**Hand-over after the visit to the patrol service**

The customer watches pipelines, forest and coast from stations without a runway. They want an unmanned surveillance aeroplane that takes off and lands vertically and cruises on its wing. We expect to build 24 a year.

What they need:

- Six hours in the air with 3 kg of sensors.
- Take-off mass of 50 kg at most, with everything aboard. Their permit ends there.
- 120 km/h in level flight.
- Four minutes of hover in each flight.
- If any one lift motor fails, it must still come down under control.
- Flight loads to 3.8 g, as for a light aeroplane, and landings at 1 m/s.
- Span of 5 m at most. Taken down with hand tools, no piece may be longer than 3 m or wider than 2 m, so that it fits their trailer.
- Temperature swings of 40 K between store and sun.

What it must fit:

- Their camera turret has a ball of 140 mm, runs on 12 V and hangs from four M4 threads on a 72 x 28 mm rectangle. It must see ahead and to the sides, from 10 degrees below the horizon to straight down, and stay 100 mm off the ground in a hard landing.
- Their chargers serve 12-cell lithium packs of 44.4 V. The stations have mains power and ordinary petrol.

Cost: they will pay if we can build it for 60,000 euros, without the camera. Labour is what usually breaks that figure.

The maker is a small aircraft builder. It has machining, composite lay-up, woodwork, sheet metal, plastics forming, printing and painting. Outside suppliers offer castings, mouldings, extrusions, forgings, composite sections, electronics, engines and standard parts.

# The design

**What six hours and 50 kg demand**

1. **Petrol for distance, battery for lift.** Cruise needs about 1 kW of thrust power. Even without losses, six hours take 6 kWh. The lift battery holds 44.4 V x 24 Ah = 1.07 kWh in 7 kg, so an all-battery aircraft would carry 39 kg of cells. A 4 kW two-stroke should burn about 1 kg an hour, which sets the fuel at 6 kg and the dry mass at 44 kg.

2. **Separate lift and cruise drives.** Tilting rotors would save the second drive, but their pivots and actuators must work at every landing. Fixed rotors with parked blades cost drag instead. I accept the drag. The span is 4.5 m, because 4 m would multiply induced drag by (4.5/4)² = 1.27.

**Surviving a dead lift motor**

3. **Eight rotors on four booms.** With four rotors, losing one leaves its opposite number useless for balance. With eight, each carries 490/8 = 61 N in the hover, at 1.7 N m. At 7000 rpm each gives 91 N at 2.6 N m. With one out, I estimate 540 N in trim against a weight of 490. Holding that weight takes 2.6 x 490/540 = 2.4 N m throughout the descent. The motor is 43 mm long, rated at 2.6 and peaks at 3.5. One with 5 mm less stack would be rated at 2, a sixth too little, and would save only 75 g, or 0.6 kg on all eight.

4. **Yaw from leaning pods.** All rotors on one side turn the same way, so drag torque alone gives little yaw. Each pod leans 4 degrees, set by the pin holes in its boom. That should give about 9.7 N m.

5. **Booms of 20 x 16 carbon tube.** At 91 N the front overhang puts 37 N m into the tube beside the slot for the motor leads, or about 125 MPa. Two saddles with dowels hold each boom's place and roll.

**A wing that must not twist**

6. **A wide box spar.** The booms hang heavy motors fore and aft of the wing, which invites flutter. The section is 40 mm deep, so about 30 mm is left for a spar. A round 30 x 26 tube has a torsion constant of 2π x 14³ x 2 = 34,500 mm⁴. The rectangular 50 x 30 x 2 tube has 96,800. Two thirds of its plies lie at 45 degrees. I estimate flutter at 61 m/s with motors 75 g lighter than these. At 3.8 g the root moment is about 686 N m, which gives 686,000 x 15 / 43,700 = 235 MPa.

7. **Joints at 700 mm from the centre.** A box joiner enters each spar by 217 mm or more and carries the twist across. One M5 screw a side locks the panel, and keyed connectors mate as it slides on.

**Skins the price can bear**

8. **Formed polycarbonate, not laminate.** Hand-laid carbon skins would be lighter, but every one takes hours of lay-up. In this model the cost aim decided for vacuum-formed sheet: 1.9 mm on the fuselage, 1.4 on the wing. Rigid foam bonded to both wing skins keeps them from wrinkling. Glass tape backs the leading edges and most of the fuselage seams.

9. **Room to grow.** Polycarbonate grows 2.7 mm a metre in 40 K, and carbon hardly at all. Each spar and longeron is therefore bonded at one station and slides through the rest.

**An engine too deep for the tail**

10. **Engine behind the wing, long shaft.** The spark plug's cap reaches 138 mm below the crank. In the tail cone the belly is at most 116 below it. So the engine hangs behind a firewall under the rear hatch, and a 17 x 12 stainless tube in two 6903 bearings drives the pusher propeller. The engine gives 4000 W / 785 rad/s = 5.1 N m. Two rubber couplings let it move on its mounts. A centrifugal clutch lets it start with the propeller standing.

11. **Fuel at the balance point.** The tank's centre lies 34 mm behind the rotors' middle, so burning the fuel shifts the balance by only some 6 mm. The vent valve shuts at 8.2 litres, which is 6 kg. A sealed bulkhead parts the tank from the battery, and drip trays drain the bay.

**Controls, legs and camera**

12. **V-tail with servos in the tail cone.** Two panels stand high above the ground, and their ruddervators lie outside the propeller's disc. Each ruddervator needs about 2.9 N m at 38 m/s and full throw. Its servo peaks at 5 but is rated at 2.5, so full throw at full speed is for moments only. An aileron needs an estimated 0.8 N m from a servo rated at 1.2.

13. **Sprung 7075 legs.** A landing at 1 m/s gives an estimated 3.4 g, or 417 N a leg. At the edge of the gear block that is 417 x 296 / 427 mm³ = 289 MPa. The turret hangs under the nose, ahead of the legs, 147 mm off the ground.

**220 amperes through the fuselage**

14. **Short, flat power path.** Fuse, current sensor, contactor and bus bars hang under the floor, joined by copper links. Speed controllers sit in the lower wing skin beside the booms, with heat sinks outside. The stop switch and arming key open the contactor and cut the engine too. Other leads run in looms beside battery and tank, and pass the firewall in fireproof seals.

**Making 24 a year**

- Skins, as modelled: vacuum-formed over cheap moulds, trimmed on the router. Fuselage halves part at the centre plane, with draft on deck and keel.
- Frames, floor, boom ribs and joint ribs: laser-cut plywood, with bonded aluminium sleeves under the structural screws.
- Tail cone, pylons, wing tips, drip trays, and the access, power and servo covers: sintered PA12, where one piece replaces several and no mould pays.
- Pods, saddles and root ribs: milled 6061. Hub and bearing housings: turned.
- Tank: rotationally moulded HDPE, with large corner radii.
- Bought: carbon tubes, engine, motors, propellers, servos, battery, avionics and connectors.

**Assembly and service**

1. Thread the frames on the longerons; add floor, power parts and engine accessories.
2. Screw on the tail cone, lay the seam tapes and bond both shells round the skeleton.
3. Lower in the tank through the wing seat and bolt on the legs.
4. Plug in the tail panels.
5. Lower the centre wing and drive its four M6 bolts from the sides.
6. Lower engine and link through the rear hatch; push in the shaft from behind.
7. Slide on the outer panels; clamp the booms.
8. Fit camera, avionics and battery.

The battery comes out under the nose hatch. The tank comes out once the centre wing is off.

**Check against the brief**

The model that follows still has the heavy skins. The change asked for below holds up its release.

- Take-off mass and six hours together: **missed**. The pieces come to an estimated 46.7 kg dry with a 2 kg camera, against the 44 planned. That leaves 3.3 kg of fuel, under three and a half hours; with 3 kg of sensors, under two and a half. This is the price of the formed skins. The wing and fuselage skins must become thin laminate, of glass where aerials look out, and save 46.7 + 1 - 44 = 3.7 kg. Whether they can must be worked out, and their lay-up hours costed against the 60,000 euros.
- 120 km/h (33 m/s): to be tested. Pitch times speed is 0.305 x 125 = 38 m/s.
- Four minutes of hover: 24 Ah / 220 A = 6.5 minutes by calculation. The controllers warm by about 51 K in five minutes; to be tested on a hot day.
- One lift motor out: to be tested; the margin is only a tenth. The 2.4 N m that hold 490 N lie within the motors' rated 2.6. At 35 degrees the air thins to 288/308 = 0.935, and 7000 rpm then give 540 x 0.935 = 505 N, only 3% over the weight. A higher speed limit or larger rotors must be worked out before release.
- 3.8 g: to be tested. Flutter too: the 61 m/s must be worked out anew with laminate skins and the motors' full mass, a ground vibration test comes before full speed, and each batch of spar tube must be checked in twist.
- Landing at 1 m/s: to be tested; calculated at 289 MPa on four legs, where 7075-T6 yields at about 500. A touchdown on one or two legs is still to be calculated.
- Span: met, 4.5 m of the 5 allowed.
- Trailer: met. The fuselage with its tail is 2.53 m long and 1.82 wide; an outer panel with its joiner is 1.77 long, and 1.35 wide over its rotors. The limits are 3 and 2.
- 40 K swing: sliding joints provided; to be tested. But the plywood nose deck (0.8 m), the nose hatch's ring (0.7 m) and the aileron and fin webs (0.9 m) are bonded to the skins all along; the stress in these bonds must be calculated first, or the pieces divided.
- Camera: mounting met, four M4 on 72 x 28 mm, with 12 V from the power board. View met: aimed 10 degrees down, the lens's upper edge is at 228 mm, under a belly at 231 or more. Ground clearance is about 110 mm at the estimated leg stroke of 37; to be tested. That is for a level landing: the ball hangs 834 mm ahead of the front legs, so 0.7 degrees nose-down use up the 10 mm to spare. The legs must become longer or the front pair move forward.
- 44.4 V pack: met by the lift battery, with 12 cells. Missed by the reserve battery, which has 4 cells and 14.4 V: we must add a mains charger for it.
- Ordinary petrol: met, but two-stroke oil must be mixed in.
- 60,000 euros: not costed. Laser-cut frames, printed fittings and bought tubes serve it; the laminate skins work against it.

design.py (build123d, millimetres) builds the pieces and their assembly, and ends with product, the parts list, where each made piece names the folder of its shop programs. Part 1 of 6:

FILE: design.py
"""Fixed-wing VTOL surveillance aircraft: eight lift rotors on four booms, a pusher engine and a V-tail.

x runs to the port wing tip, y aft and z up; the origin lies on the floor under the middle of the rotors.
"""
import math
from bisect import bisect
from collections import namedtuple
from functools import cache

from build123d import *


SPAN = 4500
BOND = 0.12  # epoxy line between a skin and what it covers
SEAM = 0.09  # each moulded half stops this short of its parting plane
FIT = 0.2  # a laser-cut hole over the tube that is bonded in it
SKIN_GAP = 0.6  # round a hatch or panel
TAPE_T, TAPE_W = 0.3, 30  # glass tape, laid wet inside every seam that two formed halves make edge to edge
TAPED = BOND + TAPE_T + 0.1  # what passes over a tape stays so far under the wall
TRIM_R = 10.5  # corners that the trimming cutter leaves
LOW, MID = Align.MIN, Align.CENTER
ADD, CUT, KEEP = Mode.ADD, Mode.SUBTRACT, Mode.INTERSECT
PORT, STARBOARD, AFT, AHEAD, UP, DOWN = (1, 0, 0), (-1, 0, 0), (0, 1, 0), (0, -1, 0), (0, 0, 1), (0, 0, -1)
SIDES = (1, -1)
PITCH = {3: 0.5, 4: 0.7, 5: 0.8, 6: 1.0, 8: 1.25, 12: 0.75}
CLEAR = {3: 3.4, 4: 4.5, 5: 5.5, 6: 6.6, 8: 8.4, 12: 12.4}
PILOT = 2.3  # for ST2.9 screws in PA12
# A structural screw is tightened on a flanged sleeve that is bonded through the plywood; the wood has only the working load, 4 MPa under a tail screw's flange.
Sleeve = namedtuple("Sleeve", "d flange flange_t")
SLEEVES = {4: Sleeve(7, 13, 1), 5: Sleeve(8, 16, 1.5)}  # by the screw's size
WASHERS = {4: (4.3, 12, 1), 5: (5.3, 15, 1.2), 8: (8.4, 16, 1.6)}  # under the other heads and nuts that bear on plywood


# ---------------------------------------------------------------- features
Bore = namedtuple("Bore", "at along d depth tap through", defaults=(False, True))


def block(xs, ys, zs, mode=ADD):
    """A box between limits."""
    with Locations((min(xs), min(ys), min(zs))):
        Box(abs(xs[1] - xs[0]), abs(ys[1] - ys[0]), abs(zs[1] - zs[0]), align=LOW, mode=mode)


def boss(d, at, along, length, mode=ADD):
    """A cylinder that starts at a point."""
    with Locations(Plane(at, z_dir=along)):
        Cylinder(d / 2, length, align=(MID, MID, LOW), mode=mode)


def drilled_depth(hole):
    return hole.depth + 3 * PITCH[hole.d] * (hole.tap and not hole.through)


def drill(holes):
    """Plain and tapped holes; a blind thread is drilled three pitches deeper."""
    for hole in holes:
        boss(hole.d, hole.at, hole.along, hole.depth, CUT)
        if hole.tap and not hole.through:
            boss(hole.d - PITCH[hole.d], hole.at, hole.along, drilled_depth(hole), CUT)


def blind(size, points, along, depth):
    return [Bore(p, along, size, depth, True, False) for p in points]


def corners(x, y):
    return [(i * x, j * y) for i in SIDES for j in SIDES]


def circle_of(d, count, first=0):
    return [(d / 2 * math.cos(a), d / 2 * math.sin(a)) for a in (math.radians(first + 360 * k / count) for k in range(count))]


def evenly(first, last, count):
    return [first + (last - first) * k / (count - 1) for k in range(count)]


def window(xs, ys, r=0, mode=CUT):
    """A rectangle between limits, in a sketch."""
    with Locations((sum(xs) / 2, sum(ys) / 2)):
        size = abs(xs[1] - xs[0]), abs(ys[1] - ys[0])
        RectangleRounded(*size, r, mode=mode) if r else Rectangle(*size, mode=mode)


def circles(d, points, mode=CUT):
    with Locations(*points):
        Circle(d / 2, mode=mode)


def wider(limits, by):
    return limits[0] - by, limits[1] + by


def smooth(points):
    """A spline whose points are evenly spaced in its parameter, so that lofts match point for point."""
    return Edge.make_spline([Vector(p) for p in points], parameters=list(range(len(points))))


def through(rows, keys, key):
    """The row at key, on curves that pass through the given rows and never overshoot them."""
    k = min(max(bisect(keys, key) - 1, 0), len(keys) - 2)

    def rate(j):
        return [(b - a) / (keys[j + 1] - keys[j]) for a, b in zip(rows[j], rows[j + 1])]

    def slope(j):
        return [2 * p * q / (p + q) if p * q > 0 else 0 for p, q in zip(rate(max(j - 1, 0)), rate(min(j, len(keys) - 2)))]

    h = keys[k + 1] - keys[k]
    t = (key - keys[k]) / h
    return [(1 + 2 * t) * (1 - t) ** 2 * a + t * (1 - t) ** 2 * h * p + t * t * (3 - 2 * t) * b + t * t * (t - 1) * h * q
            for a, b, p, q in zip(rows[k], rows[k + 1], slope(k), slope(k + 1))]


def plate(outline, thickness):
    """A flat piece, centred on its outline's plane."""
    with BuildPart() as part:
        extrude(outline, amount=thickness / 2, both=True, dir=UP)
    return part.part


def turned(profile):
    """A solid of revolution about z from (radius, z) corners."""
    with BuildPart() as part:
        with BuildSketch(Plane.XZ):
            Polygon(*profile, align=None)
        revolve(axis=Axis.Z)
    return part.part


def tube(outside, bore, length):
    with BuildPart() as part:
        with BuildSketch():
            Circle(outside / 2)
            Circle(bore / 2, mode=CUT)
        extrude(amount=length)
    return part.part


def sleeve_holes(size, points):
    circles(SLEEVES[size].d + FIT, points)


def mirrored(shape, about):
    with BuildPart() as part:
        add(shape)
        mirror(about=about, mode=Mode.REPLACE)
    return part.part


# ---------------------------------------------------------------- fuselage lines
# One row a station: y, deck, crown x, shoulder x and z, waist x and z, chine x and z, bilge x, keel.
HULL = [
    (-1349, 313, 0, 0, 313, 0, 313, 0, 313, 0, 313),
    (-1332, 335, 9, 18, 330, 25, 320, 32, 303, 17, 287),
    (-1280, 376, 15, 32, 363, 48, 335, 60, 293, 38, 248),
    (-1170, 459, 22, 49, 431, 76, 368, 96, 287, 66, 231),
    (-1060, 507, 30, 66, 473, 96, 388, 114, 286, 77, 233),
    (-950, 519, 32, 70, 484, 102, 393, 120, 288, 81, 233),
    (-700, 492, 33, 72, 464, 103, 388, 121, 291, 83, 231),
    (-450, 458, 38, 76, 443, 104, 379, 121, 293, 85, 207),
    (-370, 452, 56, 90, 438, 106, 378, 121, 292, 91, 195),
    (-300, 452, 88, 112, 436, 106, 380, 121, 292, 104, 174),
    (-230, 451, 124, 138, 431, 104, 384, 120, 292, 96, 172),
    (-160, 446, 150, 160, 422, 102, 388, 120, 292, 92, 171),
    (-70, 431, 150, 160, 406, 102, 376, 120, 292, 92, 168),
    (60, 431, 150, 160, 406, 102, 376, 118, 292, 92, 166),
    (200, 433, 138, 150, 409, 100, 376, 116, 292, 92, 171),
    (300, 423, 90, 106, 408, 103, 368, 114, 294, 101, 174),
    (400, 415, 56, 85, 403, 101, 362, 108, 298, 80, 197),
    (550, 405, 46, 81, 394, 95, 358, 100, 304, 70, 221),
    (700, 403, 44, 76, 394, 88, 362, 91, 312, 62, 242),
    (780, 404, 38, 75, 411, 87, 372, 86, 320, 61, 249),
    (850, 410, 27, 83, 471, 75, 387, 82, 326, 60, 258),
    (890, 414, 24, 92, 493, 79, 403, 80, 330, 60, 264),
    (950, 416, 22, 92, 496, 82, 406, 78, 334, 62, 272),
    (1000, 414, 22, 89, 491, 81, 403, 76, 338, 62, 285),
    (1060, 410, 22, 81, 460, 69, 396, 72, 342, 61, 306),
]
NOSE_Y, CONE_Y, END_Y = HULL[0][0], 700, 1043
HULL_KEYS = [math.sqrt(row[0] - NOSE_Y) for row in HULL]
HULL_WALL = 1.9
INSIDE = HULL_WALL + BOND
DRAFT = 0.03  # slope of deck and keel at the parting


@cache
def hull_polygon(y):
    """The polygon that guides the half section at y, from deck to keel."""
    _, deck, crown, sx, sz, wx, wz, cx, cz, bilge, keel = through(HULL, HULL_KEYS, math.sqrt(max(y - NOSE_Y, 0)))
    return [(0, deck), (crown, deck - DRAFT * crown), (sx, sz), (wx, wz), (cx + (wx - cx) * 0.1, cz + (wz - cz) * 0.2), (cx, cz),
            (cx + (bilge - cx) * 0.15, cz + (keel - cz) * 0.25), (bilge, keel + DRAFT * bilge), (0, keel)]


def hull_skin(y, u):
    """x and z of the outer skin; u runs from 0 on the deck over 4 at the chine to 6 at the keel."""
    knots, k = [0, 0, 0, 0, 1, 2, 3, 4, 5, 6, 6, 6, 6], min(max(int(u), 0), 5)
    d = hull_polygon(y)[k:k + 4]
    for r in (1, 2, 3):
        for j in range(3, r - 1, -1):
            t = (u - knots[j + k]) / (knots[j + k + 4 - r] - knots[j + k])
            d[j] = (d[j - 1][0] + (d[j][0] - d[j - 1][0]) * t, d[j - 1][1] + (d[j][1] - d[j - 1][1]) * t)
    return d[3]


def hull_point(y, u, depth=0.0):
    """x and z at station y of the surface that lies depth under the skin."""
    def sunk(at):
        (x, z), (xu, zu), (xy, zy) = hull_skin(at, u), hull_skin(at, u + 1e-4), hull_skin(at + 1e-3, u)
        normal = (zu - z, ((xu - x) * (zy - z) - (zu - z) * (xy - x)) / 1e-3, x - xu)
        return [p + depth * n / math.hypot(*normal) for p, n in zip((x, at, z), normal)]

    if not depth:
        return hull_skin(y, u)
    at = y
    for _ in range(4):
        at = max(at + y - sunk(at)[1], NOSE_Y + 0.01)
    x, _, z = sunk(at)
    return (x if 0 < u < 6 else 0), z


def hull_curve(y, depth=0.0):
    return [hull_point(y, u, depth) for u in evenly(0, 6, 31)]


@cache
def hull_where(y, x=None, z=None, depth=0.0, deck=False):
    """The point of the section at height z, or of the belly or the deck at half-width x."""
    low, high = (0, 6) if x is None else (4, 0 if deck else 6)
    for _ in range(18):
        u = (low + high) / 2
        point = hull_point(y, u, depth)
        low, high = (u, high) if (point[1] > z if x is None else point[0] > x) else (low, u)
    return point


def station(y):
    """The sketch plane across the fuselage at y: x to port, z up."""
    return Plane.XZ.offset(-y)


def hull_section(curve):
    with BuildSketch() as section:
        with BuildLine():
            add(smooth(curve))
            add(smooth([(-x, z) for x, z in curve[::-1]]))
        make_face()
    return section.sketch


@cache
def hull_length(first, last, depth=0.0):
    """The whole hull between two stations, depth under the skin."""
    with BuildPart() as hull:
        for y in evenly(first, last, round((last - first) / 24) + 2):
            with BuildSketch(station(y)):
                add(hull_section(hull_curve(y, depth)))
        loft()
    return hull.part


def shell_stations(depth):
    stations = [NOSE_Y + depth + (0.6 * k) ** 2 for k in range(1, 25)]
    while stations[-1] < CONE_Y + 15:
        stations.append(stations[-1] + 24)
    return stations


@cache
def half_hull(depth, past):
    """The port half of the hull from nose to tail cone, depth under the skin, carried past the parting plane."""
    with BuildPart() as hull:
        for y in shell_stations(depth):
            curve = hull_curve(y, depth)
            with BuildSketch(station(y)):
                with BuildLine():
                    add(smooth(curve))
                    Polyline(curve[-1], (-past, curve[-1][1] - DRAFT * past), (-past, curve[0][1] + DRAFT * past), curve[0])
                make_face()
        loft()
    return hull.part


# ---------------------------------------------------------------- legs
LEG_YS = (-300, 300)
LEG_T, LEG_ROOT_W, LEG_FOOT_W, LEG_TOP = 8, 40, 18, 206
LEG_START, LEG_CORNER, LEG_TOE, LEG_SLOPE = 6, 140, 386, 45
LEG_BEND_R = 66
LEG_BOLTS = (24, 62)
LEG_BREAK = 0.3  # a chamfer mill breaks the cut edges along both sides
PAD_T, PAD_LENGTH = 2, 20
LEG_KNEE = LEG_CORNER + (LEG_TOP - LEG_T - PAD_T) / math.tan(math.radians(LEG_SLOPE))
GEAR_BLOCK = (160, 52, 14)
GEAR_SCREW_X = 43
GEAR_HOLES = [Bore((s * x, 0, GEAR_BLOCK[2]), DOWN, 6, GEAR_BLOCK[2], True) for s in SIDES for x in LEG_BOLTS]
GEAR_END_HOLES = [h for s in SIDES for h in blind(5, [(i * GEAR_SCREW_X, s * GEAR_BLOCK[1] / 2, GEAR_BLOCK[2] / 2) for i in SIDES], (0, -s, 0), 12)]


def leg_flat():
    """Along the blank: where the two bends start and end, and its whole length."""
    angle, radius = math.radians(LEG_SLOPE), LEG_BEND_R + LEG_T / 2
    arc, tangent = radius * angle, radius * math.tan(angle / 2)
    marks = [LEG_CORNER - LEG_START - tangent]
    for run in (arc, (LEG_KNEE - LEG_CORNER) / math.cos(angle) - 2 * tangent, arc, LEG_TOE - LEG_KNEE - tangent):
        marks.append(marks[-1] + run)
    return marks


def make_leg():
    angle, radius, marks = math.radians(LEG_SLOPE), LEG_BEND_R + LEG_T / 2, leg_flat()
    with BuildPart() as leg:
        with BuildSketch(Plane.XZ):
            with BuildLine():
                root = Line((LEG_START, LEG_TOP - LEG_T / 2), (LEG_START + marks[0], LEG_TOP - LEG_T / 2))
                bend = JernArc(root @ 1, root % 1, radius, -LEG_SLOPE)
                shank = Line(bend @ 1, bend @ 1 + (bend % 1) * (marks[2] - marks[1]))
                heel = JernArc(shank @ 1, shank % 1, radius, LEG_SLOPE)
                Line(heel @ 1, (LEG_TOE, PAD_T + LEG_T / 2))
            trace(line_width=LEG_T)
        extrude(amount=LEG_ROOT_W / 2, both=True)
        top, run = bend @ 1, marks[2] - marks[1]
        with BuildSketch(Plane((top.X, 0, top.Y), x_dir=(math.cos(angle), 0, -math.sin(angle)), z_dir=(math.sin(angle), 0, math.cos(angle)))):
            Polygon((0, LEG_ROOT_W / 2), (run, LEG_FOOT_W / 2), (run + 100, LEG_FOOT_W / 2), (run + 100, LEG_ROOT_W), (0, LEG_ROOT_W), align=None)
            mirror(about=Plane.XZ)
        extrude(amount=60, both=True, mode=CUT)
        drill([Bore((x, 0, LEG_TOP), DOWN, CLEAR[6], LEG_T) for x in LEG_BOLTS])
    return leg.part


def make_foot_pad():
    with BuildSketch() as outline:
        RectangleRounded(PAD_LENGTH, LEG_FOOT_W, 3)
    return plate(outline.sketch, PAD_T)


def make_gear_block():
    with BuildPart() as part:
        Box(*GEAR_BLOCK, align=(MID, MID, LOW))
        chamfer(part.edges().filter_by(Axis.Z), 2)
        drill(GEAR_HOLES + GEAR_END_HOLES)
    return part.part


# ---------------------------------------------------------------- fuselage shells, hatches and panels
Hatch = namedtuple("Hatch", "ys sill corner wall ring_ys deck_ys magnets pins notch")
NOSE_HATCH = Hatch((-1168, -412), 390, 30, 1.5, (-1136, -444), (-1195, -392), (-1100, -950, -790, -650, -510), (-1060, -580), -470)
REAR_HATCH = Hatch((340, 630), 372, 12, 1.7, (356, 615), (333, 692), (375, 465, 560), (420, 515), 595)
RING_T, RING_W = 4, 22
MAGNET_D, HATCH_PIN_D = 10, 4  # magnets of grade SH, good to 150 C; a pair holds 22 N
NOTCH_W, NOTCH_H = 26, 12  # a finger gets under each hatch on the starboard side
CHIN_WINDOW = ((-1228, -1044), (180, 268))  # y and z limits
INLET_WINDOW, OUTLET_WINDOW = ((350, 470), (140, 226)), ((493, 584), (190, 237))  # the engine's cooling air
INLET_SLOT, INLET_XS, INLET_RIB_T = (96, 10), (33, 47, 61), 6  # 5600 mm2
SPARK_Y, BUNG_D, BUNG_Z, BUNG_GRIP = 409.5, 36, 205, 3  # a plug spanner comes in from below
SERVICE_WINDOW = ((-1005, -885), (312, 362))  # starboard side of the nose, 200 and more ahead of the nearest rotor
ACCESS_WINDOW = ((200, 312), (240, 366))  # starboard side, to the pump and the engine controller
ACCESS_X, ACCESS_SCREWS, CLEAT = -99, [(y, z) for y in (208, 304) for z in (274, 356)], 12
FILLER_AT, FILLER_WELL, FILLER_SILL = (228, 333), 22, 2.5  # y and z; what drips from the coupling stays behind the sill and runs to the drip tray
SCUPPER, SCUPPER_D = Bore((-105.5, FILLER_AT[0], FILLER_AT[1] - 9), (3, 0, -2), 3, 17), 5
OUTLET_HALF, OUTLET_YS, OUTLET_Z, OUTLET_ROOM = 30, (156, 226), -158, 5  # the cowl's stub, from the engine's origin
POWER_WINDOW = ((-264, -122), (150, 187))  # belly, to the fuses, contactor and bus bars
POWER_Z, POWER_SCREWS = 182, [(x, y) for y in (-246, -140) for x in (-32, 32)]
PANEL_T, PANEL_LAP = 4.2, 8
RIM_LAND, RIM_TURN = 1, 60  # a level rim meets the shallow belly in an upright land, which runs so many degrees round each corner
SERVICE_X, SERVICE_T, SERVICE_YS = -100, 3, (-975, -915)
WING_LUG_X, WING_LUG_YS, WING_BOLT_Z = 89, (-35, 125), 400
SEAT_HALF, SEAT_YS = 96, (-111, 179)  # under the wing: the tank lifts out here, and its bay is aired and drained
ROOT_PLUG_XS, ROOT_PLUG_Y, ROOT_PLUG_W, ROOT_PLUG_Z = (95, 120), 36, 56, 420  # they mate as the wing comes down
ALTIMETER_AT, DRAINS, DRAIN_D = (28, -640), [(-10, 60), (-10, 200)], 8
VENT_AT, OVERFLOW_AT, OVERFLOW_HOLE = (-62, 250), (-36, 212), 11
DRIP_WALL, DRIP_TOP, DRIP_DAM = 1.2, 236, 189.5
PITOT_Y, PITOT_Z, PITOT_D = -1080, 320, 6  # starboard side
GIMBAL_Y, GIMBAL_Z, BALL_D = -1134, 217, 140


def shell_windows(side):
    """What the router takes out of a shell, seen from the side: y limits, z limits, corner radius."""
    found = [(hatch.ys, (hatch.sill, hatch.sill + rise), hatch.corner) for hatch, rise in ((NOSE_HATCH, 170), (REAR_HATCH, 80))]
    found += [(*limits, TRIM_R) for limits in (CHIN_WINDOW, POWER_WINDOW, INLET_WINDOW, OUTLET_WINDOW)]
    if side < 0:
        found += [(*limits, TRIM_R) for limits in (SERVICE_WINDOW, ACCESS_WINDOW)]
        found += [(wider((h.notch,) * 2, NOTCH_W / 2), wider((h.sill,) * 2, NOTCH_H), 3.5) for h in (NOSE_HATCH, REAR_HATCH)]
    return found + [(wider((y, y), LEG_ROOT_W / 2 + 3), wider((LEG_TOP - LEG_T, LEG_TOP), 1), 3.5) for y in LEG_YS]


def seat_opening():
    """What the router takes out of both shells under the wing, seen from above."""
    with BuildSketch() as opening:
        window((-SEAT_HALF, SEAT_HALF), SEAT_YS, mode=ADD)
        window(wider((0, 0), ROOT_PLUG_XS[1] + 3), wider((ROOT_PLUG_Y,) * 2, ROOT_PLUG_W / 2 + 3), mode=ADD)
        fillet(opening.vertices(), 6)
    return opening.sketch


def shell_holes(side):
    """Jig-drilled holes: wing bolts, leg bolts, altimeter, tank vent, drains, overflow and pitot."""
    belly = [((x, y), 14) for x in LEG_BOLTS for y in LEG_YS]
    belly += [(ALTIMETER_AT, 22)] if side > 0 else [(p, DRAIN_D) for p in (VENT_AT, *DRAINS)] + [(OVERFLOW_AT, OVERFLOW_HOLE)]
    holes = [Bore((side * 150, y, WING_BOLT_Z), (-side, 0, 0), 13, 32) for y in WING_LUG_YS]
    holes += [Bore((side * abs(x), y, hull_where(y, x=abs(x))[1] - 8), UP, d, 18) for (x, y), d in belly]
    if side < 0:
        holes.append(Bore((-hull_where(PITOT_Y, z=PITOT_Z)[0] - 4, PITOT_Y, PITOT_Z), PORT, PITOT_D + 0.2, 10))
    return holes


@cache
def bare_shell():
    with BuildPart() as shell:
        add(half_hull(0, 3))
        add(half_hull(HULL_WALL, 8), mode=CUT)
        block((SEAM, 300), (NOSE_Y - 10, CONE_Y), (0, 700), KEEP)
    return shell.part


def shell(side):
    """Under its paint it is sealed against petrol and oil with two-part epoxy, inside and out and over every cut edge."""
    with BuildPart() as part:
        add(bare_shell() if side > 0 else mirrored(bare_shell(), Plane.YZ))
        with BuildSketch(Plane.YZ):
            for ys, zs, r in shell_windows(side):
                window(ys, zs, r, ADD)
        extrude(amount=200, both=True, mode=CUT)
        extrude(seat_opening().moved(Pos(0, 0, WING_BOLT_Z + 15)), amount=40, dir=UP, mode=CUT)
        drill(shell_holes(side))
    return part.part


def make_port_shell():
    return shell(1)


def make_starboard_shell():
    return shell(-1)


def hatch_cover(hatch, corner):
    with BuildPart() as part:
        add(hull_length(*wider(hatch.ys, 10)))
        add(hull_length(*wider(hatch.ys, 30), hatch.wall), mode=CUT)
        with BuildSketch(Plane.YZ.offset(-200)):
            window(wider(hatch.ys, -SKIN_GAP), (hatch.sill + SKIN_GAP, 700), corner, ADD)
        extrude(amount=400, mode=KEEP)
    return part.part


def nose_hatch_corners():
    """The offcuts at the four corners, seen from above: the long hatch is trimmed standing on its rim."""
    hatch, r = NOSE_HATCH, NOSE_HATCH.corner - SKIN_GAP
    with BuildSketch() as offcuts:
        for end, way in zip(hatch.ys, SIDES):
            arc = [(end + way * (hatch.corner - r * math.cos(a)), hatch.sill + hatch.corner - r * math.sin(a)) for a in evenly(0.3, 1.4, 7)]
            edge = [(hull_where(y, z=z, depth=hatch.wall)[0], y) for y, z in arc]
            leave = end + way * (hatch.corner + 8)
            with BuildLine():
                add(smooth(edge))
                Polyline(edge[-1], (hull_where(leave, z=hatch.sill)[0] + 1.5, leave), (130, leave), (130, end - way), (edge[0][0] - 12, end - way), edge[0])
            make_face()
        mirror(about=Plane.YZ)
    return offcuts.sketch


def make_nose_hatch():
    with BuildPart() as part:
        add(hatch_cover(NOSE_HATCH, 0))
        extrude(nose_hatch_corners(), amount=600, dir=UP, mode=CUT)
    return part.part


def make_rear_hatch():
    return hatch_cover(REAR_HATCH, REAR_HATCH.corner - SKIN_GAP)


def ring_points(hatch, ys):
    """Places along the middle of a hatch's port sill."""
    return [(round(hull_where(y, z=hatch.sill + RING_T, depth=INSIDE)[0] - RING_W / 2 + 1), y) for y in ys]


def magnet_points(hatch):
    return [(s * x, y) for x, y in ring_points(hatch, hatch.magnets) for s in SIDES]


def pin_points(hatch):
    return [(s * x, y) for (x, y), s in zip(ring_points(hatch, hatch.pins), SIDES)]


def ring_outline(hatch, ys, top, wall, openings, pin_hole, notched=False):
    """A plywood ring that lies level inside the skin, with its magnets' and pins' holes."""
    def outline(limits, inset, mode):
        edge = [(hull_where(y, z=top, depth=wall + BOND / 2)[0] - inset, y) for y in evenly(*limits, round((limits[1] - limits[0]) / 25) + 2)]
        other = [(-x, y) for x, y in edge]
        add(Face(Wire([smooth(edge), Edge.make_line(edge[-1], other[-1]), smooth(other[::-1]), Edge.make_line(other[0], edge[0])])), mode=mode)

    with BuildSketch() as sketch:
        outline(ys, 0, ADD)
        for limits in openings:
            outline(limits, RING_W, CUT)
        circles(MAGNET_D + FIT, magnet_points(hatch))
        circles(pin_hole, pin_points(hatch))
        if notched:
            circles(NOTCH_W, [(-hull_where(hatch.notch, z=top)[0] - 1, hatch.notch)])
    return sketch.sketch


def ring(*sizes):
    return plate(ring_outline(*sizes), RING_T)


def make_nose_deck():
    """Open at the back, where the battery comes out."""
    return ring(NOSE_HATCH, NOSE_HATCH.deck_ys, NOSE_HATCH.sill, HULL_WALL, [(-1156, -1036), (-1016, -380)], HATCH_PIN_D + 0.5, True)


def make_deck_rail():
    """The starboard sill of the rear hatch; turned over, it is the port one."""
    hatch = REAR_HATCH
    with BuildSketch() as outline:
        add(ring_outline(hatch, hatch.deck_ys, hatch.sill, HULL_WALL, [wider(hatch.deck_ys, 12)], HATCH_PIN_D + 0.5, True))
        mirror(about=Plane.YZ, mode=KEEP)
        window((0, 200), wider(hatch.deck_ys, 1))
    return plate(outline.sketch, RING_T)


def make_nose_hatch_ring():
    return ring(NOSE_HATCH, NOSE_HATCH.ring_ys, NOSE_HATCH.sill + RING_T, NOSE_HATCH.wall, [(-1118, -800), (-780, -462)], HATCH_PIN_D + 0.1)


def make_rear_hatch_ring():
    return ring(REAR_HATCH, REAR_HATCH.ring_ys, REAR_HATCH.sill + RING_T, REAR_HATCH.wall, [(345, 568), (584, 626)], HATCH_PIN_D + 0.1)


def blunt_rim(limits, margin, depth=0.0):
    """Cuts a belly panel's sides and corners back, seen from below, to where its face lies a land's height under its rim."""
    (front, back), top, r = wider(limits[0], margin), limits[1][1] + margin, TRIM_R + margin
    corner = [(r - r * math.sin(a), top - r + r * math.cos(a)) for a in evenly(math.radians(RIM_TURN), 0, 5)]
    rim = [(front + run, z) for run, z in corner] + [((front + back) / 2, top)] + [(back - run, z) for run, z in corner[::-1]]
    edge = [(hull_where(y, z=z - RIM_LAND, depth=depth)[0], y) for y, z in rim]
    with BuildSketch() as offcuts:
        with BuildLine():
            for points in (edge[:5], edge[4:7], edge[6:]):
                Spline(*points)
            Polyline(edge[-1], (edge[-1][0], back + 1), (130, back + 1), (130, front - 1), (edge[0][0], front - 1), edge[0])
        make_face()
        mirror(about=Plane.YZ)
    extrude(offcuts.sketch, amount=top + 1, dir=UP, mode=CUT)


def panel_blank(ys, zs, xs=(-200, 200), shallow=False):
    """The hull inside a window, with a lap that is bonded behind the skin."""
    def clipped(depth, margin):
        with BuildPart() as part:
            with BuildSketch(Plane.YZ.offset(xs[0])):
                window(wider(ys, margin), wider(zs, margin), TRIM_R + margin, ADD)
            extrude(amount=xs[1] - xs[0])
            add(hull_length(*wider(ys, 20), depth), mode=KEEP)
            if shallow:
                blunt_rim((ys, zs), margin, depth)
        return part.part

    with BuildPart() as blank:
        add(clipped(0, -SKIN_GAP))
        add(clipped(INSIDE, PANEL_LAP))
    return blank.part


def make_chin_panel():
    bore, wall, rim = BALL_D + 10, 3, 282  # the well round the turret stiffens the opening
    with BuildPart() as well:
        boss(bore + 2 * wall, (0, GIMBAL_Y, 150), UP, rim - 150)
        add(hull_length(*wider(CHIN_WINDOW[0], 20), PANEL_T - 1), mode=KEEP)
    with BuildPart() as part:
        add(panel_blank(*CHIN_WINDOW))
        add(hull_length(*wider(CHIN_WINDOW[0], 20), PANEL_T), mode=CUT)
        add(well.part)
        boss(bore, (0, GIMBAL_Y, 150), UP, 150, CUT)
    return part.part


def make_inlet_panel():
    with BuildPart() as seat:
        boss(BUNG_D + 16, (0, SPARK_Y, 150), UP, BUNG_Z + BUNG_GRIP - 150)
        add(hull_length(*wider(INLET_WINDOW[0], 20), 1), mode=KEEP)
    with BuildPart() as room:
        add(hull_length(*wider(INLET_WINDOW[0], 20), PANEL_T))
        for y in wider(INLET_WINDOW[0], -INLET_RIB_T):  # a rib across each end of the slots
            block((-100, 100), wider((y, y), INLET_RIB_T / 2), (150, INLET_WINDOW[1][1] + 2), CUT)
    with BuildPart() as part:
        add(panel_blank(*INLET_WINDOW))
        add(room.part, mode=CUT)
        add(seat.part)
        boss(BUNG_D + 9, (0, SPARK_Y, BUNG_Z), DOWN, 20, CUT)
        boss(BUNG_D + 9, (0, SPARK_Y, BUNG_Z + BUNG_GRIP), UP, 20, CUT)
        boss(BUNG_D, (0, SPARK_Y, BUNG_Z), UP, BUNG_GRIP, CUT)
        with BuildSketch(Plane.XY.offset(150)):
            with Locations(*both_sides(*[(x, sum(INLET_WINDOW[0]) / 2) for x in INLET_XS])):
                SlotOverall(*INLET_SLOT, rotation=90)
        extrude(amount=100, mode=CUT)
    return part.part


def make_outlet_panel():
    """Frames the shells' opening, which has the tail's twist to carry, and keeps oily exhaust off their edges with a collar."""
    def opening(wall):
        with BuildSketch(Plane.XY.offset(OUTLET_WINDOW[1][0])) as sketch:
            window(wider((0, 0), OUTLET_HALF + OUTLET_ROOM + wall), wider([ENGINE_Y + y for y in OUTLET_YS], OUTLET_ROOM + wall), 3 + wall, ADD)
        return sketch.sketch

    with BuildPart() as collar:
        extrude(opening(3), amount=OUTLET_WINDOW[1][1] - OUTLET_WINDOW[1][0])
        add(hull_length(*wider(OUTLET_WINDOW[0], 20), -4), mode=KEEP)
    with BuildPart() as part:
        add(panel_blank(*OUTLET_WINDOW, shallow=True))
        add(hull_length(*wider(OUTLET_WINDOW[0], 20), PANEL_T), mode=CUT)
        add(collar.part)
        extrude(opening(0), amount=100, mode=CUT)
    return part.part


def make_plug_bung():
    r = BUNG_D / 2
    return turned([(0, -2), (r + 3, -2), (r + 3, 0), (r, 0), (r, BUNG_GRIP), (r + 0.8, BUNG_GRIP), (r - 1, BUNG_GRIP + 3), (r - 2.5, BUNG_GRIP + 3), (r - 2.5, 0), (0, 0)])


def screwed_cover(limits, xs, seats, way, bosses=()):
    """The skin inside a window, with a post down to each cleat; way points out of the hull."""
    ys, zs = limits
    with BuildPart() as posts:
        for d, at in [(10, seat) for seat in seats] + list(bosses):
            boss(d, at, way, 20)
        add(hull_length(*wider(ys, 20), 1), mode=KEEP)
    with BuildPart() as part:
        with BuildSketch(Plane.YZ.offset(xs[0])):
            window(wider(ys, -SKIN_GAP), wider(zs, -SKIN_GAP), TRIM_R - SKIN_GAP, ADD)
        extrude(amount=xs[1] - xs[0])
        add(hull_length(*wider(ys, 20)), mode=KEEP)
        add(hull_length(*wider(ys, 20), HULL_WALL - 0.1), mode=CUT)
        add(posts.part)
        for seat in seats:
            boss(3.2, seat, way, 20, CUT)
            boss(6.4, Vector(seat) + Vector(way) * 2, way, 20, CUT)
    return part.part


def make_access_cover():
    with BuildPart() as part:
        add(screwed_cover(ACCESS_WINDOW, (-200, 0), [(ACCESS_X, *p) for p in ACCESS_SCREWS], STARBOARD, [(26, (SERVICE_X + SERVICE_T, *FILLER_AT))]))
        boss(SCUPPER_D, SCUPPER.at, SCUPPER.along, SCUPPER.depth)
        boss(FILLER_WELL, (SERVICE_X, *FILLER_AT), STARBOARD, 7, CUT)
        with BuildSketch(Plane.YZ.offset(SERVICE_X)):
            circles(FILLER_WELL, [FILLER_AT], ADD)
            window(wider((FILLER_AT[0],) * 2, FILLER_WELL), (0, FILLER_AT[1] - FILLER_WELL / 2 + FILLER_SILL))
        extrude(amount=-20, mode=CUT)
        drill([Bore((SERVICE_X, *FILLER_AT), PORT, CLEAR[12], SERVICE_T), SCUPPER])
    return part.part


def make_power_cover():
    with BuildPart() as part:
        add(screwed_cover(POWER_WINDOW, (-200, 200), [(*p, POWER_Z) for p in POWER_SCREWS], DOWN))
        blunt_rim(POWER_WINDOW, -SKIN_GAP)
    return part.part


def make_access_cleat():
    """Its foot is bonded to a frame; the screw's seat is on z = 0."""
    reach = ACCESS_SCREWS[0][0] - frame_face("Rear wing frame", 1) - 0.1
    with BuildPart() as part:
        block((-reach, CLEAT / 2), (-CLEAT / 2, CLEAT / 2), (-CLEAT, 0))
        fillet(part.edges().filter_by(Axis.Z).group_by(Axis.X)[-1], 4)
        drill([Bore((0, 0, 0), DOWN, PILOT, CLEAT)])
    return part.part


def make_service_panel():
    ys, zs = SERVICE_WINDOW
    with BuildPart() as part:
        add(panel_blank(ys, zs, (-200, SERVICE_X + SERVICE_T)))
        with BuildSketch(Plane.YZ.offset(SERVICE_X)):
            window(wider(ys, -4), wider(zs, -4), TRIM_R - 4, ADD)
        extrude(amount=-60, mode=CUT)
        drill([Bore((SERVICE_X, y, sum(zs) / 2), PORT, CLEAR[12], SERVICE_T) for y in SERVICE_YS])
    return part.part


# ---------------------------------------------------------------- frames, floor and shelves
FRAME_T = 6
GEAR_FRAME_OFF = (GEAR_BLOCK[1] + FRAME_T) / 2
FRAME_Y = {"Nose frame": -1245, "Gimbal frame": -1022, "Bay frame": -712, "Front gear frame": LEG_YS[0] - GEAR_FRAME_OFF,
           "Battery frame": LEG_YS[0] + GEAR_FRAME_OFF, "Front wing frame": -115, "Rear wing frame": 183,
           "Rear gear frame": LEG_YS[1] - GEAR_FRAME_OFF, "Firewall": LEG_YS[1] + GEAR_FRAME_OFF, "Tail frame": CONE_Y - FRAME_T / 2}
# The shells grow by 2.7 a metre in 40 K, carbon and plywood hardly at all. So each longeron is bonded in one frame only and waxed where it passes the others,
# and the floor slides in slots in its two front frames.
LONGERON, LONGERON_AT, TAIL_LONGERON_AT = (10, 8), (100, 292), (74, 308)
LONGERON_YS, TAIL_LONGERON_YS = (FRAME_Y["Gimbal frame"] - 6, FRAME_Y["Firewall"] + 1.5), (FRAME_Y["Rear gear frame"] - FRAME_T / 2, CONE_Y - 1.5)
LOOM_AT = (91, 330)
LANE_X, LANE_ZS = 98, (303, 308, 313, 318, 323)  # leads beside the tank
MAIN_XS, MAIN_Z, MAIN_HOLE = (50, -76), 238, 20  # the battery's leads under the floor; their lugs pass the holes
FEEDER_XS, FEEDER_Z, WING_SIGNAL_AT = (116, 126), 413, (111, 393)  # leads to the wing roots
BAY_LEADS_AT, FUEL_LINE_AT, ALTIMETER_LEAD_AT = (76, 342), (68, 322), (-66, 253)
SEAL_D, SEAL_LIP = 22, 2
# The leads in each of the firewall's seals: diameter, and place outboard and up.
SEAL_LEADS = {1: dict(zip(("tail servo", "regulator plus", "regulator minus", "throttle", "command", "compass"), zip((4, 4.5, 4.5, 4, 4, 4), circle_of(13, 6)))),
              -1: {"tail servo": (4, (6.5, 0)), "engine": (5, (-4, 2))}}
RAIL_T, RAIL_ZS, RAIL_TAB = 6, (386, 416), 20
RAIL_X = ROOT_PLUG_XS[0] + 0.1 + RAIL_T / 2
ROOT_SCREW_OFF, ROOT_SCREW_ZS = 20, (402, 448)  # socket on the rail, plug on the root rib
FLOOR_W, FLOOR_Z, FLOOR_LEDGE = 150, 260, 6
SHELF_Z, SHELF_TAB = 340, 50
TANK_TRAY_W, TANK_TRAY_Z, TANK_TAB = 110, 190, 60
SHAFT_Z, SHAFT_D, SHAFT_BORE, BEARING_CLEAR = 358, 17, 12, 26
ENGINE_MOUNTS = [(s * 48, z) for s in SIDES for z in (26, -40)]  # about the crank
CONE_BOLTS = [(s * x, z) for s in SIDES for x, z in ((60, 382), (57, 272))]
SPIGOT_AT, SPIGOT_D, SPIGOT_PLAY = (54, 340), 30, 0.7
HOUSING_BOLTS = circle_of(42, 3, 90)
FRAME_UNITS = {"Engine controller": ((-48, 352), (30, 20)), "Fuel pump": ((-40, 258), (28, 0))}  # centre, screws
# The regulator stands behind the firewall, over the port inlet slots: the fan's air passes its fins at 4 m/s, and its 26 W warm it by 26 K.
REGULATOR, REGULATOR_AT, REGULATOR_SCREWS = (36, 62, 76), (64, 269), (10, 22)


def frame_face(name, way):
    return FRAME_Y[name] + way * FRAME_T / 2


def unit_screws(centre, spread):
    """Two screws on a diagonal."""
    return [(centre[0] + s * spread[0], centre[1] + s * spread[1]) for s in SIDES]


def both_sides(*points):
    return [(s * x, y) for x, y in points for s in SIDES]


# Fuselage tapes: from, to, and whether on the deck. Under tank and pump the drip trays lap the keel seam.
HULL_TAPES = {"Nose deck tape": (NOSE_Y + 40, NOSE_HATCH.ys[0] - 0.5, True), "Nose keel tape": (NOSE_Y + 40, frame_face("Nose frame", -1) - 0.1, False),
              "Front deck tape": (NOSE_HATCH.ys[1] + 0.5, frame_face("Front wing frame", -1) - 0.1, True),
              "Front keel tape": (frame_face("Gimbal frame", 1) + 0.1, frame_face("Battery frame", -1) - 0.1, False),
              "Rear deck tape": (frame_face("Rear wing frame", 1) + 0.1, frame_face("Firewall", -1) - 0.1, True),
              "Rear keel tape": (frame_face("Rear gear frame", 1) + 0.1, frame_face("Firewall", -1) - 0.1, False),
              "Tail deck tape": (REAR_HATCH.ys[1] + 0.5, frame_face("Tail frame", -1) - 0.1, True),
              "Tail keel tape": (OUTLET_WINDOW[0][1] + PANEL_LAP + 0.5, frame_face("Tail frame", -1) - 0.1, False)}


def across_seam(y, deck, depth, width=TAPE_W):
    """Points from starboard to port across the deck's or the keel's seam, depth under the wall."""
    return [(x, hull_where(y, x=abs(x), depth=HULL_WALL + depth, deck=deck)[1]) for x in evenly(-width / 2, width / 2, 9)]


def tape_section(outer, inner):
    with BuildSketch() as section:
        with BuildLine():
            add([smooth(outer), smooth(inner)])
            Line(outer[0], inner[0])
            Line(outer[-1], inner[-1])
        make_face()
    return section.sketch


def make_hull_tape(name):
    start, end, deck = HULL_TAPES[name]
    stations = shell_stations(HULL_WALL)
    with BuildPart() as tape:
        for y in stations[bisect(stations, start) - 2:bisect(stations, end) + 2]:
            with BuildSketch(station(y)):
                add(tape_section(across_seam(y, deck, BOND), across_seam(y, deck, BOND + TAPE_T)))
        loft()
        block((-TAPE_W, TAPE_W), (start, end), (0, 600), KEEP)
    return tape.part


def frame_outline(name):
    """The section inside the shells, the smaller of the frame's two faces, relieved where a tape passes."""
    ys = [frame_face(name, way) for way in SIDES]
    faces = [hull_curve(y, INSIDE) for y in ys]
    ahead, behind = faces[0][1:] + faces[0][-1:], faces[0][:1] + faces[0][:-1]
    with BuildSketch() as outline:
        add(hull_section([min(pair, key=lambda p: p[0] * (b[1] - a[1]) + p[1] * (a[0] - b[0])) for *pair, a, b in zip(*faces, ahead, behind)]))
        for start, end, deck in HULL_TAPES.values():
            if start < FRAME_Y[name] < end:
                edge = [(min if deck else max)(pair) for pair in zip(*[across_seam(y, deck, TAPED, TAPE_W + 1) for y in ys])]
                Polygon(*edge, (edge[-1][0], 600 * deck), (edge[0][0], 600 * deck), align=None, mode=CUT)
    return outline.sketch


def floor_window(top):
    """The slot that the floor slides in, and the opening for what stands on it."""
    window(wider((0, 0), FLOOR_W / 2 + 1), (FLOOR_Z, FLOOR_Z + FRAME_T + FIT))
    window(wider((0, 0), FLOOR_W / 2 - FLOOR_LEDGE), (FLOOR_Z, top - 20))
    window(wider((0, 0), FLOOR_W / 2 + 1), (FLOOR_Z + FRAME_T + 2 * FLOOR_LEDGE, top), 10)


def slot_for(width, z):
    window(wider((0, 0), (width + FIT) / 2), wider((z, z + FRAME_T), FIT / 2))


def under_deck():
    window((-200, 200), (NOSE_HATCH.sill - RING_T, 600))


def make_nose_frame():
    with BuildSketch() as outline:
        add(frame_outline("Nose frame"))
        window((-42, 42), (268, 326), 14)
        slot_for(SHELF_TAB, SHELF_Z)
    return plate(outline.sketch, FRAME_T)


def make_gimbal_frame():
    with BuildSketch() as outline:
        add(frame_outline("Gimbal frame"))
        under_deck()
        floor_window(332)
        slot_for(SHELF_TAB, SHELF_Z)
        window((-60, 60), (354, 376), 10)
        circles(LONGERON[0] + FIT, both_sides(LONGERON_AT))
    return plate(outline.sketch, FRAME_T)


def make_bay_frame():
    with BuildSketch() as outline:
        add(frame_outline("Bay frame"))
        under_deck()
        floor_window(372)
        circles(LONGERON[0] + FIT, both_sides(LONGERON_AT))
        circles(18, both_sides(LOOM_AT))
        circles(6, [ALTIMETER_LEAD_AT])
    return plate(outline.sketch, FRAME_T)


def gear_screws():
    return both_sides((GEAR_SCREW_X, LEG_TOP + GEAR_BLOCK[2] / 2))


def battery_bay_frame(name):
    with BuildSketch() as outline:
        add(frame_outline(name))
        window(wider((0, 0), FLOOR_W / 2 + 1), (FLOOR_Z, FLOOR_Z + FRAME_T + FIT))
        window(wider((0, 0), BATTERY[0] / 2 + BATTERY_PLAY), (FLOOR_Z, BATTERY_Z + BATTERY[2] + BATTERY_PLAY))
        window((-60, 60), (400, 432), 14)
        circles(MAIN_HOLE, [(x, MAIN_Z) for x in MAIN_XS])
        circles(LONGERON[0] + FIT, both_sides(LONGERON_AT))
        circles(18, both_sides(LOOM_AT))
        sleeve_holes(5, gear_screws())
    return plate(outline.sketch, FRAME_T)


def make_front_gear_frame():
    return battery_bay_frame("Front gear frame")


def make_battery_frame():
    return battery_bay_frame("Battery frame")


def lane_slots():
    for s in SIDES:
        window(wider((s * LANE_X,) * 2, 3), wider(LANE_ZS[::4], 3), 2.9)


def wing_frame_holes():
    slot_for(TANK_TAB, TANK_TRAY_Z)
    circles(LONGERON[0] + FIT, both_sides(LONGERON_AT))
    lane_slots()
    for s in SIDES:
        window(wider((s * RAIL_X,) * 2, (RAIL_T + FIT) / 2), wider((RAIL_ZS[0], RAIL_ZS[0] + RAIL_TAB), FIT / 2))


def make_front_wing_frame():
    """The bulkhead between fuel and batteries: it is sealed with epoxy, and the leads are potted in their holes."""
    with BuildSketch() as outline:
        add(frame_outline("Front wing frame"))
        window((-145, 145), (0, 600), mode=KEEP)  # clear of the wing seat's sharp shoulders
        wing_frame_holes()
        slot_for(FLOOR_W, FLOOR_Z)
        with Locations(*both_sides((sum(FEEDER_XS) / 2, FEEDER_Z))):
            SlotCenterToCenter(FEEDER_XS[1] - FEEDER_XS[0], 10, mode=CUT)
        circles(11, both_sides(WING_SIGNAL_AT))
    return plate(outline.sketch, FRAME_T)


def make_rear_wing_frame():
    with BuildSketch() as outline:
        add(frame_outline("Rear wing frame"))
        wing_frame_holes()
        window((-70, 70), (FLOOR_Z, 368), 10)
        window((-54, 54), (382, 412), 10)
        window((-62, 62), (214, 248), 10)
    return plate(outline.sketch, FRAME_T)


def root_screws(z):
    return [(ROOT_PLUG_Y + s * ROOT_SCREW_OFF, z) for s in SIDES]


def make_wing_rail():
    """Hangs the fuselage from the wing's lugs: 43 MPa at 3.8 g, and 14 MPa on the plywood over its tabs."""
    ys = frame_face("Front wing frame", 1), frame_face("Rear wing frame", -1)
    with BuildSketch() as outline:
        window(ys, RAIL_ZS, mode=ADD)
        window(wider(ys, FRAME_T), (RAIL_ZS[0], RAIL_ZS[0] + RAIL_TAB), 1, ADD)
        circles(CLEAR[6], [(y, WING_BOLT_Z) for y in WING_LUG_YS])
        circles(CLEAR[5], root_screws(ROOT_SCREW_ZS[0]))
    return plate(outline.sketch, RAIL_T)

def engine_bay_holes():
    circles(LONGERON[0] + FIT, both_sides(LONGERON_AT, TAIL_LONGERON_AT))
    sleeve_holes(5, gear_screws())


def make_rear_gear_frame():
    with BuildSketch() as outline:
        add(frame_outline("Rear gear frame"))
        engine_bay_holes()
        lane_slots()
        window((-58, 58), (284, 316), 12)
        window((-30, 30), (388, 412), 10)
        circles(CLEAR[4], [p for unit in FRAME_UNITS.values() for p in unit_screws(*unit)])
    return plate(outline.sketch, FRAME_T)


SHIELD_T = 0.5
SHIELD_Y = frame_face("Firewall", 1) + SHIELD_T
MOUNT_POINTS = [(x, SHAFT_Z + z) for x, z in ENGINE_MOUNTS]
REGULATOR_POINTS = unit_screws(REGULATOR_AT, (-REGULATOR_SCREWS[0], REGULATOR_SCREWS[1]))
HOUSING_POINTS = [(x, SHAFT_Z + z) for x, z in HOUSING_BOLTS]


def firewall_ways():
    """Leads pass in two seals, and fuel in a steel union."""
    circles(SEAL_D, both_sides(BAY_LEADS_AT))
    circles(CLEAR[8], [FUEL_LINE_AT])


def make_heat_shield():
    """Covers the whole firewall, to which the engine mounts clamp it; its rim is bedded in fireproof sealant."""
    with BuildSketch() as outline:
        add(hull_section(hull_curve(SHIELD_Y, INSIDE + 0.1)))
        firewall_ways()
        circles(LONGERON[0] + FIT, both_sides(TAIL_LONGERON_AT))
        circles(SLEEVES[5].flange + 2 * FIT, gear_screws())
        circles(CLEAR[5], MOUNT_POINTS)
        circles(CLEAR[4], REGULATOR_POINTS)
    return plate(outline.sketch, SHIELD_T)


def make_firewall():
    with BuildSketch() as outline:
        add(frame_outline("Firewall"))
        engine_bay_holes()
        firewall_ways()
        sleeve_holes(5, MOUNT_POINTS)
        sleeve_holes(4, REGULATOR_POINTS)
    return plate(outline.sketch, FRAME_T)


def make_firewall_seal(side):
    """z = 0 lies on the firewall's front; its bead closes on the heat shield, and each lead is drawn through a hole of its own."""
    r, grip = SEAL_D / 2, FRAME_T + SHIELD_T
    with BuildPart() as part:
        add(turned([(0, SEAL_LIP), (r + SEAL_LIP, SEAL_LIP), (r + SEAL_LIP, 0), (r, 0), (r, -grip), (r + 0.8, -grip), (r - 1, -grip - 3), (0, -grip - 3)]))
        drill([Bore((side * x, z, SEAL_LIP), DOWN, d, 2 * grip) for d, (x, z) in SEAL_LEADS[side].values()])
    return part.part


UNION_THREAD, UNION_BARB = 16, 10


def make_fuel_union():
    """z = 0 is the seat of its hexagon."""
    with BuildPart() as part:
        with BuildSketch():
            RegularPolygon(6.5, 6, major_radius=False)
        extrude(amount=4)
        boss(8, (0, 0, 0), DOWN, UNION_THREAD)
        boss(5, (0, 0, 4 + UNION_BARB), DOWN, UNION_THREAD + 4 + 2 * UNION_BARB)
        boss(3, (0, 0, 4 + UNION_BARB), DOWN, UNION_THREAD + 4 + 2 * UNION_BARB, CUT)
    return part.part


def make_tail_frame():
    with BuildSketch() as outline:
        add(frame_outline("Tail frame"))
        circles(LONGERON[0] + FIT, both_sides(TAIL_LONGERON_AT))
        sleeve_holes(5, CONE_BOLTS)
        sleeve_holes(4, HOUSING_POINTS)
        circles(BEARING_CLEAR, [(0, SHAFT_Z)])
        circles(SPIGOT_D, both_sides(SPIGOT_AT))
        window((-34, 34), (274, 318), 14)
    return plate(outline.sketch, FRAME_T)


def make_longeron():
    return tube(*LONGERON, LONGERON_YS[1] - LONGERON_YS[0])


def make_tail_longeron():
    return tube(*LONGERON, TAIL_LONGERON_YS[1] - TAIL_LONGERON_YS[0])


def sleeve_profile(size, length):
    """z = 0 is the flange's seat."""
    bore, (d, flange, flange_t) = CLEAR[size] / 2, SLEEVES[size]
    return [(bore, -length), (d / 2 - 0.2, -length), (d / 2, 0.2 - length), (d / 2, 0), (flange / 2, 0), (flange / 2, flange_t), (bore, flange_t)]


def make_frame_sleeve():
    return turned(sleeve_profile(5, FRAME_T))


def make_small_frame_sleeve():
    return turned(sleeve_profile(4, FRAME_T))


def drip_tray(front, back, drain, standpipes=()):
    """Lines the belly between two frames, bonded to both shells; hoses pass it in standpipes."""
    ys = wider((frame_face(front, 1), frame_face(back, -1)), -0.1)
    with BuildPart() as room:
        add(hull_length(*wider(ys, 30), INSIDE + DRIP_WALL))
        for y, way in zip(ys, SIDES):
            block((-150, 150), (y + way * DRIP_WALL, y - way * 40), (0, DRIP_DAM), CUT)
        for at, d in standpipes:
            boss(d + 2 * DRIP_WALL, (*at, 0), UP, DRIP_DAM + 6, CUT)
    with BuildPart() as part:
        add(hull_length(*wider(ys, 10), INSIDE))
        block((-150, 150), ys, (0, DRIP_TOP), KEEP)
        add(room.part, mode=CUT)
        drill([Bore((*at, 0), UP, d, DRIP_TOP) for at, d in [(drain, DRAIN_D), *standpipes]])
    return part.part


def make_tank_drip_tray():
    return drip_tray("Front wing frame", "Rear wing frame", DRAINS[0])


def make_pump_drip_tray():
    return drip_tray("Rear wing frame", "Rear gear frame", DRAINS[1], [(VENT_AT, DRAIN_D), (OVERFLOW_AT, OVERFLOW_HOLE)])


DRAIN_DROP, DRAIN_REACH = 8, 14


def make_drain_elbow():
    """Its spigot lines the hole in the shell and ends flush with the drip tray's floor, at z = 0."""
    with BuildPart() as part:
        boss(DRAIN_D - 0.1, (0, 0, 0), DOWN, DRAIN_DROP + 3.5)
        boss(6, (0, 0, -DRAIN_DROP), AFT, DRAIN_REACH)
        boss(5, (0, 0, 0), DOWN, DRAIN_DROP + 2.4, CUT)
        boss(4, (0, 0, -DRAIN_DROP), AFT, DRAIN_REACH, CUT)
    return part.part


# With the battery here the eight rotors share the weight within 7%, full or empty.
BATTERY, BATTERY_Y, BATTERY_PLAY = (128, 255, 112), -256, 4
BATTERY_FRONT = BATTERY_Y - BATTERY[1] / 2
BATTERY_STOP, KEEPER_SCREWS, KEEPER_FRONT = (120, 10, 4), both_sides((55, -428)), -444
LINER_T, LEAD_WINDOW = 3, ((-38, 38), (-490, -405))  # the liner covers the screws under the battery, whose leads go down through the window
BATTERY_Z = FLOOR_Z + FRAME_T + LINER_T
STRAP_W, STRAP_T, BATTERY_STRAP_Y = 25, 1.5, -362
TRAY_YS, TRAY_W, TRAY_T, DAMPER_H = (-1012, -722), 126, 2, 15
TRAY_DAMPERS = both_sides((56, -978), (56, -748))
TRAY_UNITS = {"Mission computer": ((0, -978), (38, 24)), "Datalink radio": ((26, -900), (22, 30)),
              "Reserve battery": ((-38, -900), (10, 30)), "Autopilot": ((0, -748), (38, 16))}  # centre, screws
BOARD, BOARD_Y, BOARD_HOLES, SPACER_H = (148, 80, 1.6), -815, corners(53, 35) + [(0, 35), (0, -35)], 10
FLOOR_UNITS = {"Main fuse": ((31, -249), (26, 13)), "Current sensor": ((-43, -249), (21, 13)),
               "Contactor": ((-22, -207), (31, 16)), "Fuse block": ((50, -207), (14, 17))}  # hung under the floor
ALTIMETER_SCREWS = (13, 17)
BUS_BAR, BUS_YS, INSULATOR_X, INSULATOR_H, TERMINAL_XS = (130, 20, 5), (-172, -138), 28, 20, (-55, 12, 55)
GIMBAL_DAMPERS = corners(36, 14)
SHELF_UNITS = {"Satellite receiver": ((0, -1075), (18, 0)), "Airspeed sensor": ((-56, -1062), (0, 10))}


def hung_screws(centre, spread):
    """In plan, the screws of a unit that hangs upside down."""
    return unit_screws(centre, (spread[0], -spread[1]))


BUS_POSTS = both_sides(*[(INSULATOR_X, y) for y in BUS_YS])
FLOOR_UNIT_SCREWS = [p for unit in FLOOR_UNITS.values() for p in hung_screws(*unit)]
FLOOR_INSERTS = FLOOR_UNIT_SCREWS + BUS_POSTS + KEEPER_SCREWS
INSERT_D = 6


def make_floor():
    with BuildSketch() as outline:
        window(wider((0, 0), FLOOR_W / 2), (frame_face("Gimbal frame", -1), frame_face("Front wing frame", 1)), mode=ADD)
        for ys in ((-1000, -870), (-850, -735), (-610, -530), LEAD_WINDOW[1]):
            window(LEAD_WINDOW[0], ys, 16)
        for s in SIDES:
            window((s * BATTERY[0] / 2, s * FLOOR_W), wider((BATTERY_STRAP_Y,) * 2, STRAP_W / 2 + 1))
        circles(CLEAR[4], TRAY_DAMPERS + hung_screws(ALTIMETER_AT, ALTIMETER_SCREWS))
        circles(INSERT_D, FLOOR_INSERTS)
    return plate(outline.sketch, FRAME_T)


def make_floor_insert():
    return turned([(2.5, -FRAME_T), (INSERT_D / 2, -FRAME_T), (INSERT_D / 2, 0), (2.5, 0)])


def make_battery_liner():
    with BuildSketch() as outline:
        window(wider((0, 0), BATTERY[0] / 2), (KEEPER_FRONT, frame_face("Front wing frame", -1) - FIT), 2, ADD)
        window(*LEAD_WINDOW, 16)
        circles(CLEAR[5], KEEPER_SCREWS)
    return plate(outline.sketch, LINER_T)


def make_battery_keeper():
    """Screwed down ahead of the battery, under the open hatch; the battery's leads pass between its arms."""
    with BuildSketch() as outline:
        window((-70, 70), (KEEPER_FRONT, BATTERY_FRONT - 0.5), 6, ADD)
        window(*LEAD_WINDOW, 16)
        circles(CLEAR[5], KEEPER_SCREWS)
    return plate(outline.sketch, FRAME_T)


def make_battery_stop():
    with BuildSketch() as outline:
        RectangleRounded(*BATTERY_STOP[:2], 2)
    return plate(outline.sketch, BATTERY_STOP[2])


def tabbed(front, back, half_widths, tab):
    """A shelf between two frames, with a tab in each."""
    y0, y1 = frame_face(front, 1), frame_face(back, -1)
    Polygon((-half_widths[0], y0), (half_widths[0], y0), (half_widths[1], y0 + 120), (half_widths[1], y1),
            (-half_widths[1], y1), (-half_widths[1], y0 + 120), align=None)
    window(wider((0, 0), tab / 2), wider((y0, y1), FRAME_T), mode=ADD)


def make_gimbal_shelf():
    with BuildSketch() as outline:
        tabbed("Nose frame", "Gimbal frame", (42, 74), SHELF_TAB)
        circles(36, [(0, GIMBAL_Y), (0, -1200)])
        circles(CLEAR[4], [(x, GIMBAL_Y + y) for x, y in GIMBAL_DAMPERS] + [p for unit in SHELF_UNITS.values() for p in unit_screws(*unit)])
    return plate(outline.sketch, FRAME_T)


def make_tank_tray():
    with BuildSketch() as outline:
        tabbed("Front wing frame", "Rear wing frame", (TANK_TRAY_W / 2, TANK_TRAY_W / 2), TANK_TAB)
        circles(60, [(0, 34)])
    return plate(outline.sketch, FRAME_T)


def make_avionics_tray():
    with BuildSketch() as outline:
        window(wider((0, 0), TRAY_W / 2 + 2), TRAY_YS, 6, ADD)
        window((-36, 36), wider((BOARD_Y, BOARD_Y), 26), 8)
        circles(CLEAR[4], TRAY_DAMPERS + [p for unit in TRAY_UNITS.values() for p in unit_screws(*unit)])
        circles(CLEAR[3], [(x, BOARD_Y + y) for x, y in BOARD_HOLES])
    return plate(outline.sketch, TRAY_T)


# ---------------------------------------------------------------- airfoils
Foil = namedtuple("Foil", "plan camber wall blunt", defaults=(0,))  # blunt: added to the thickness of the trailing edge
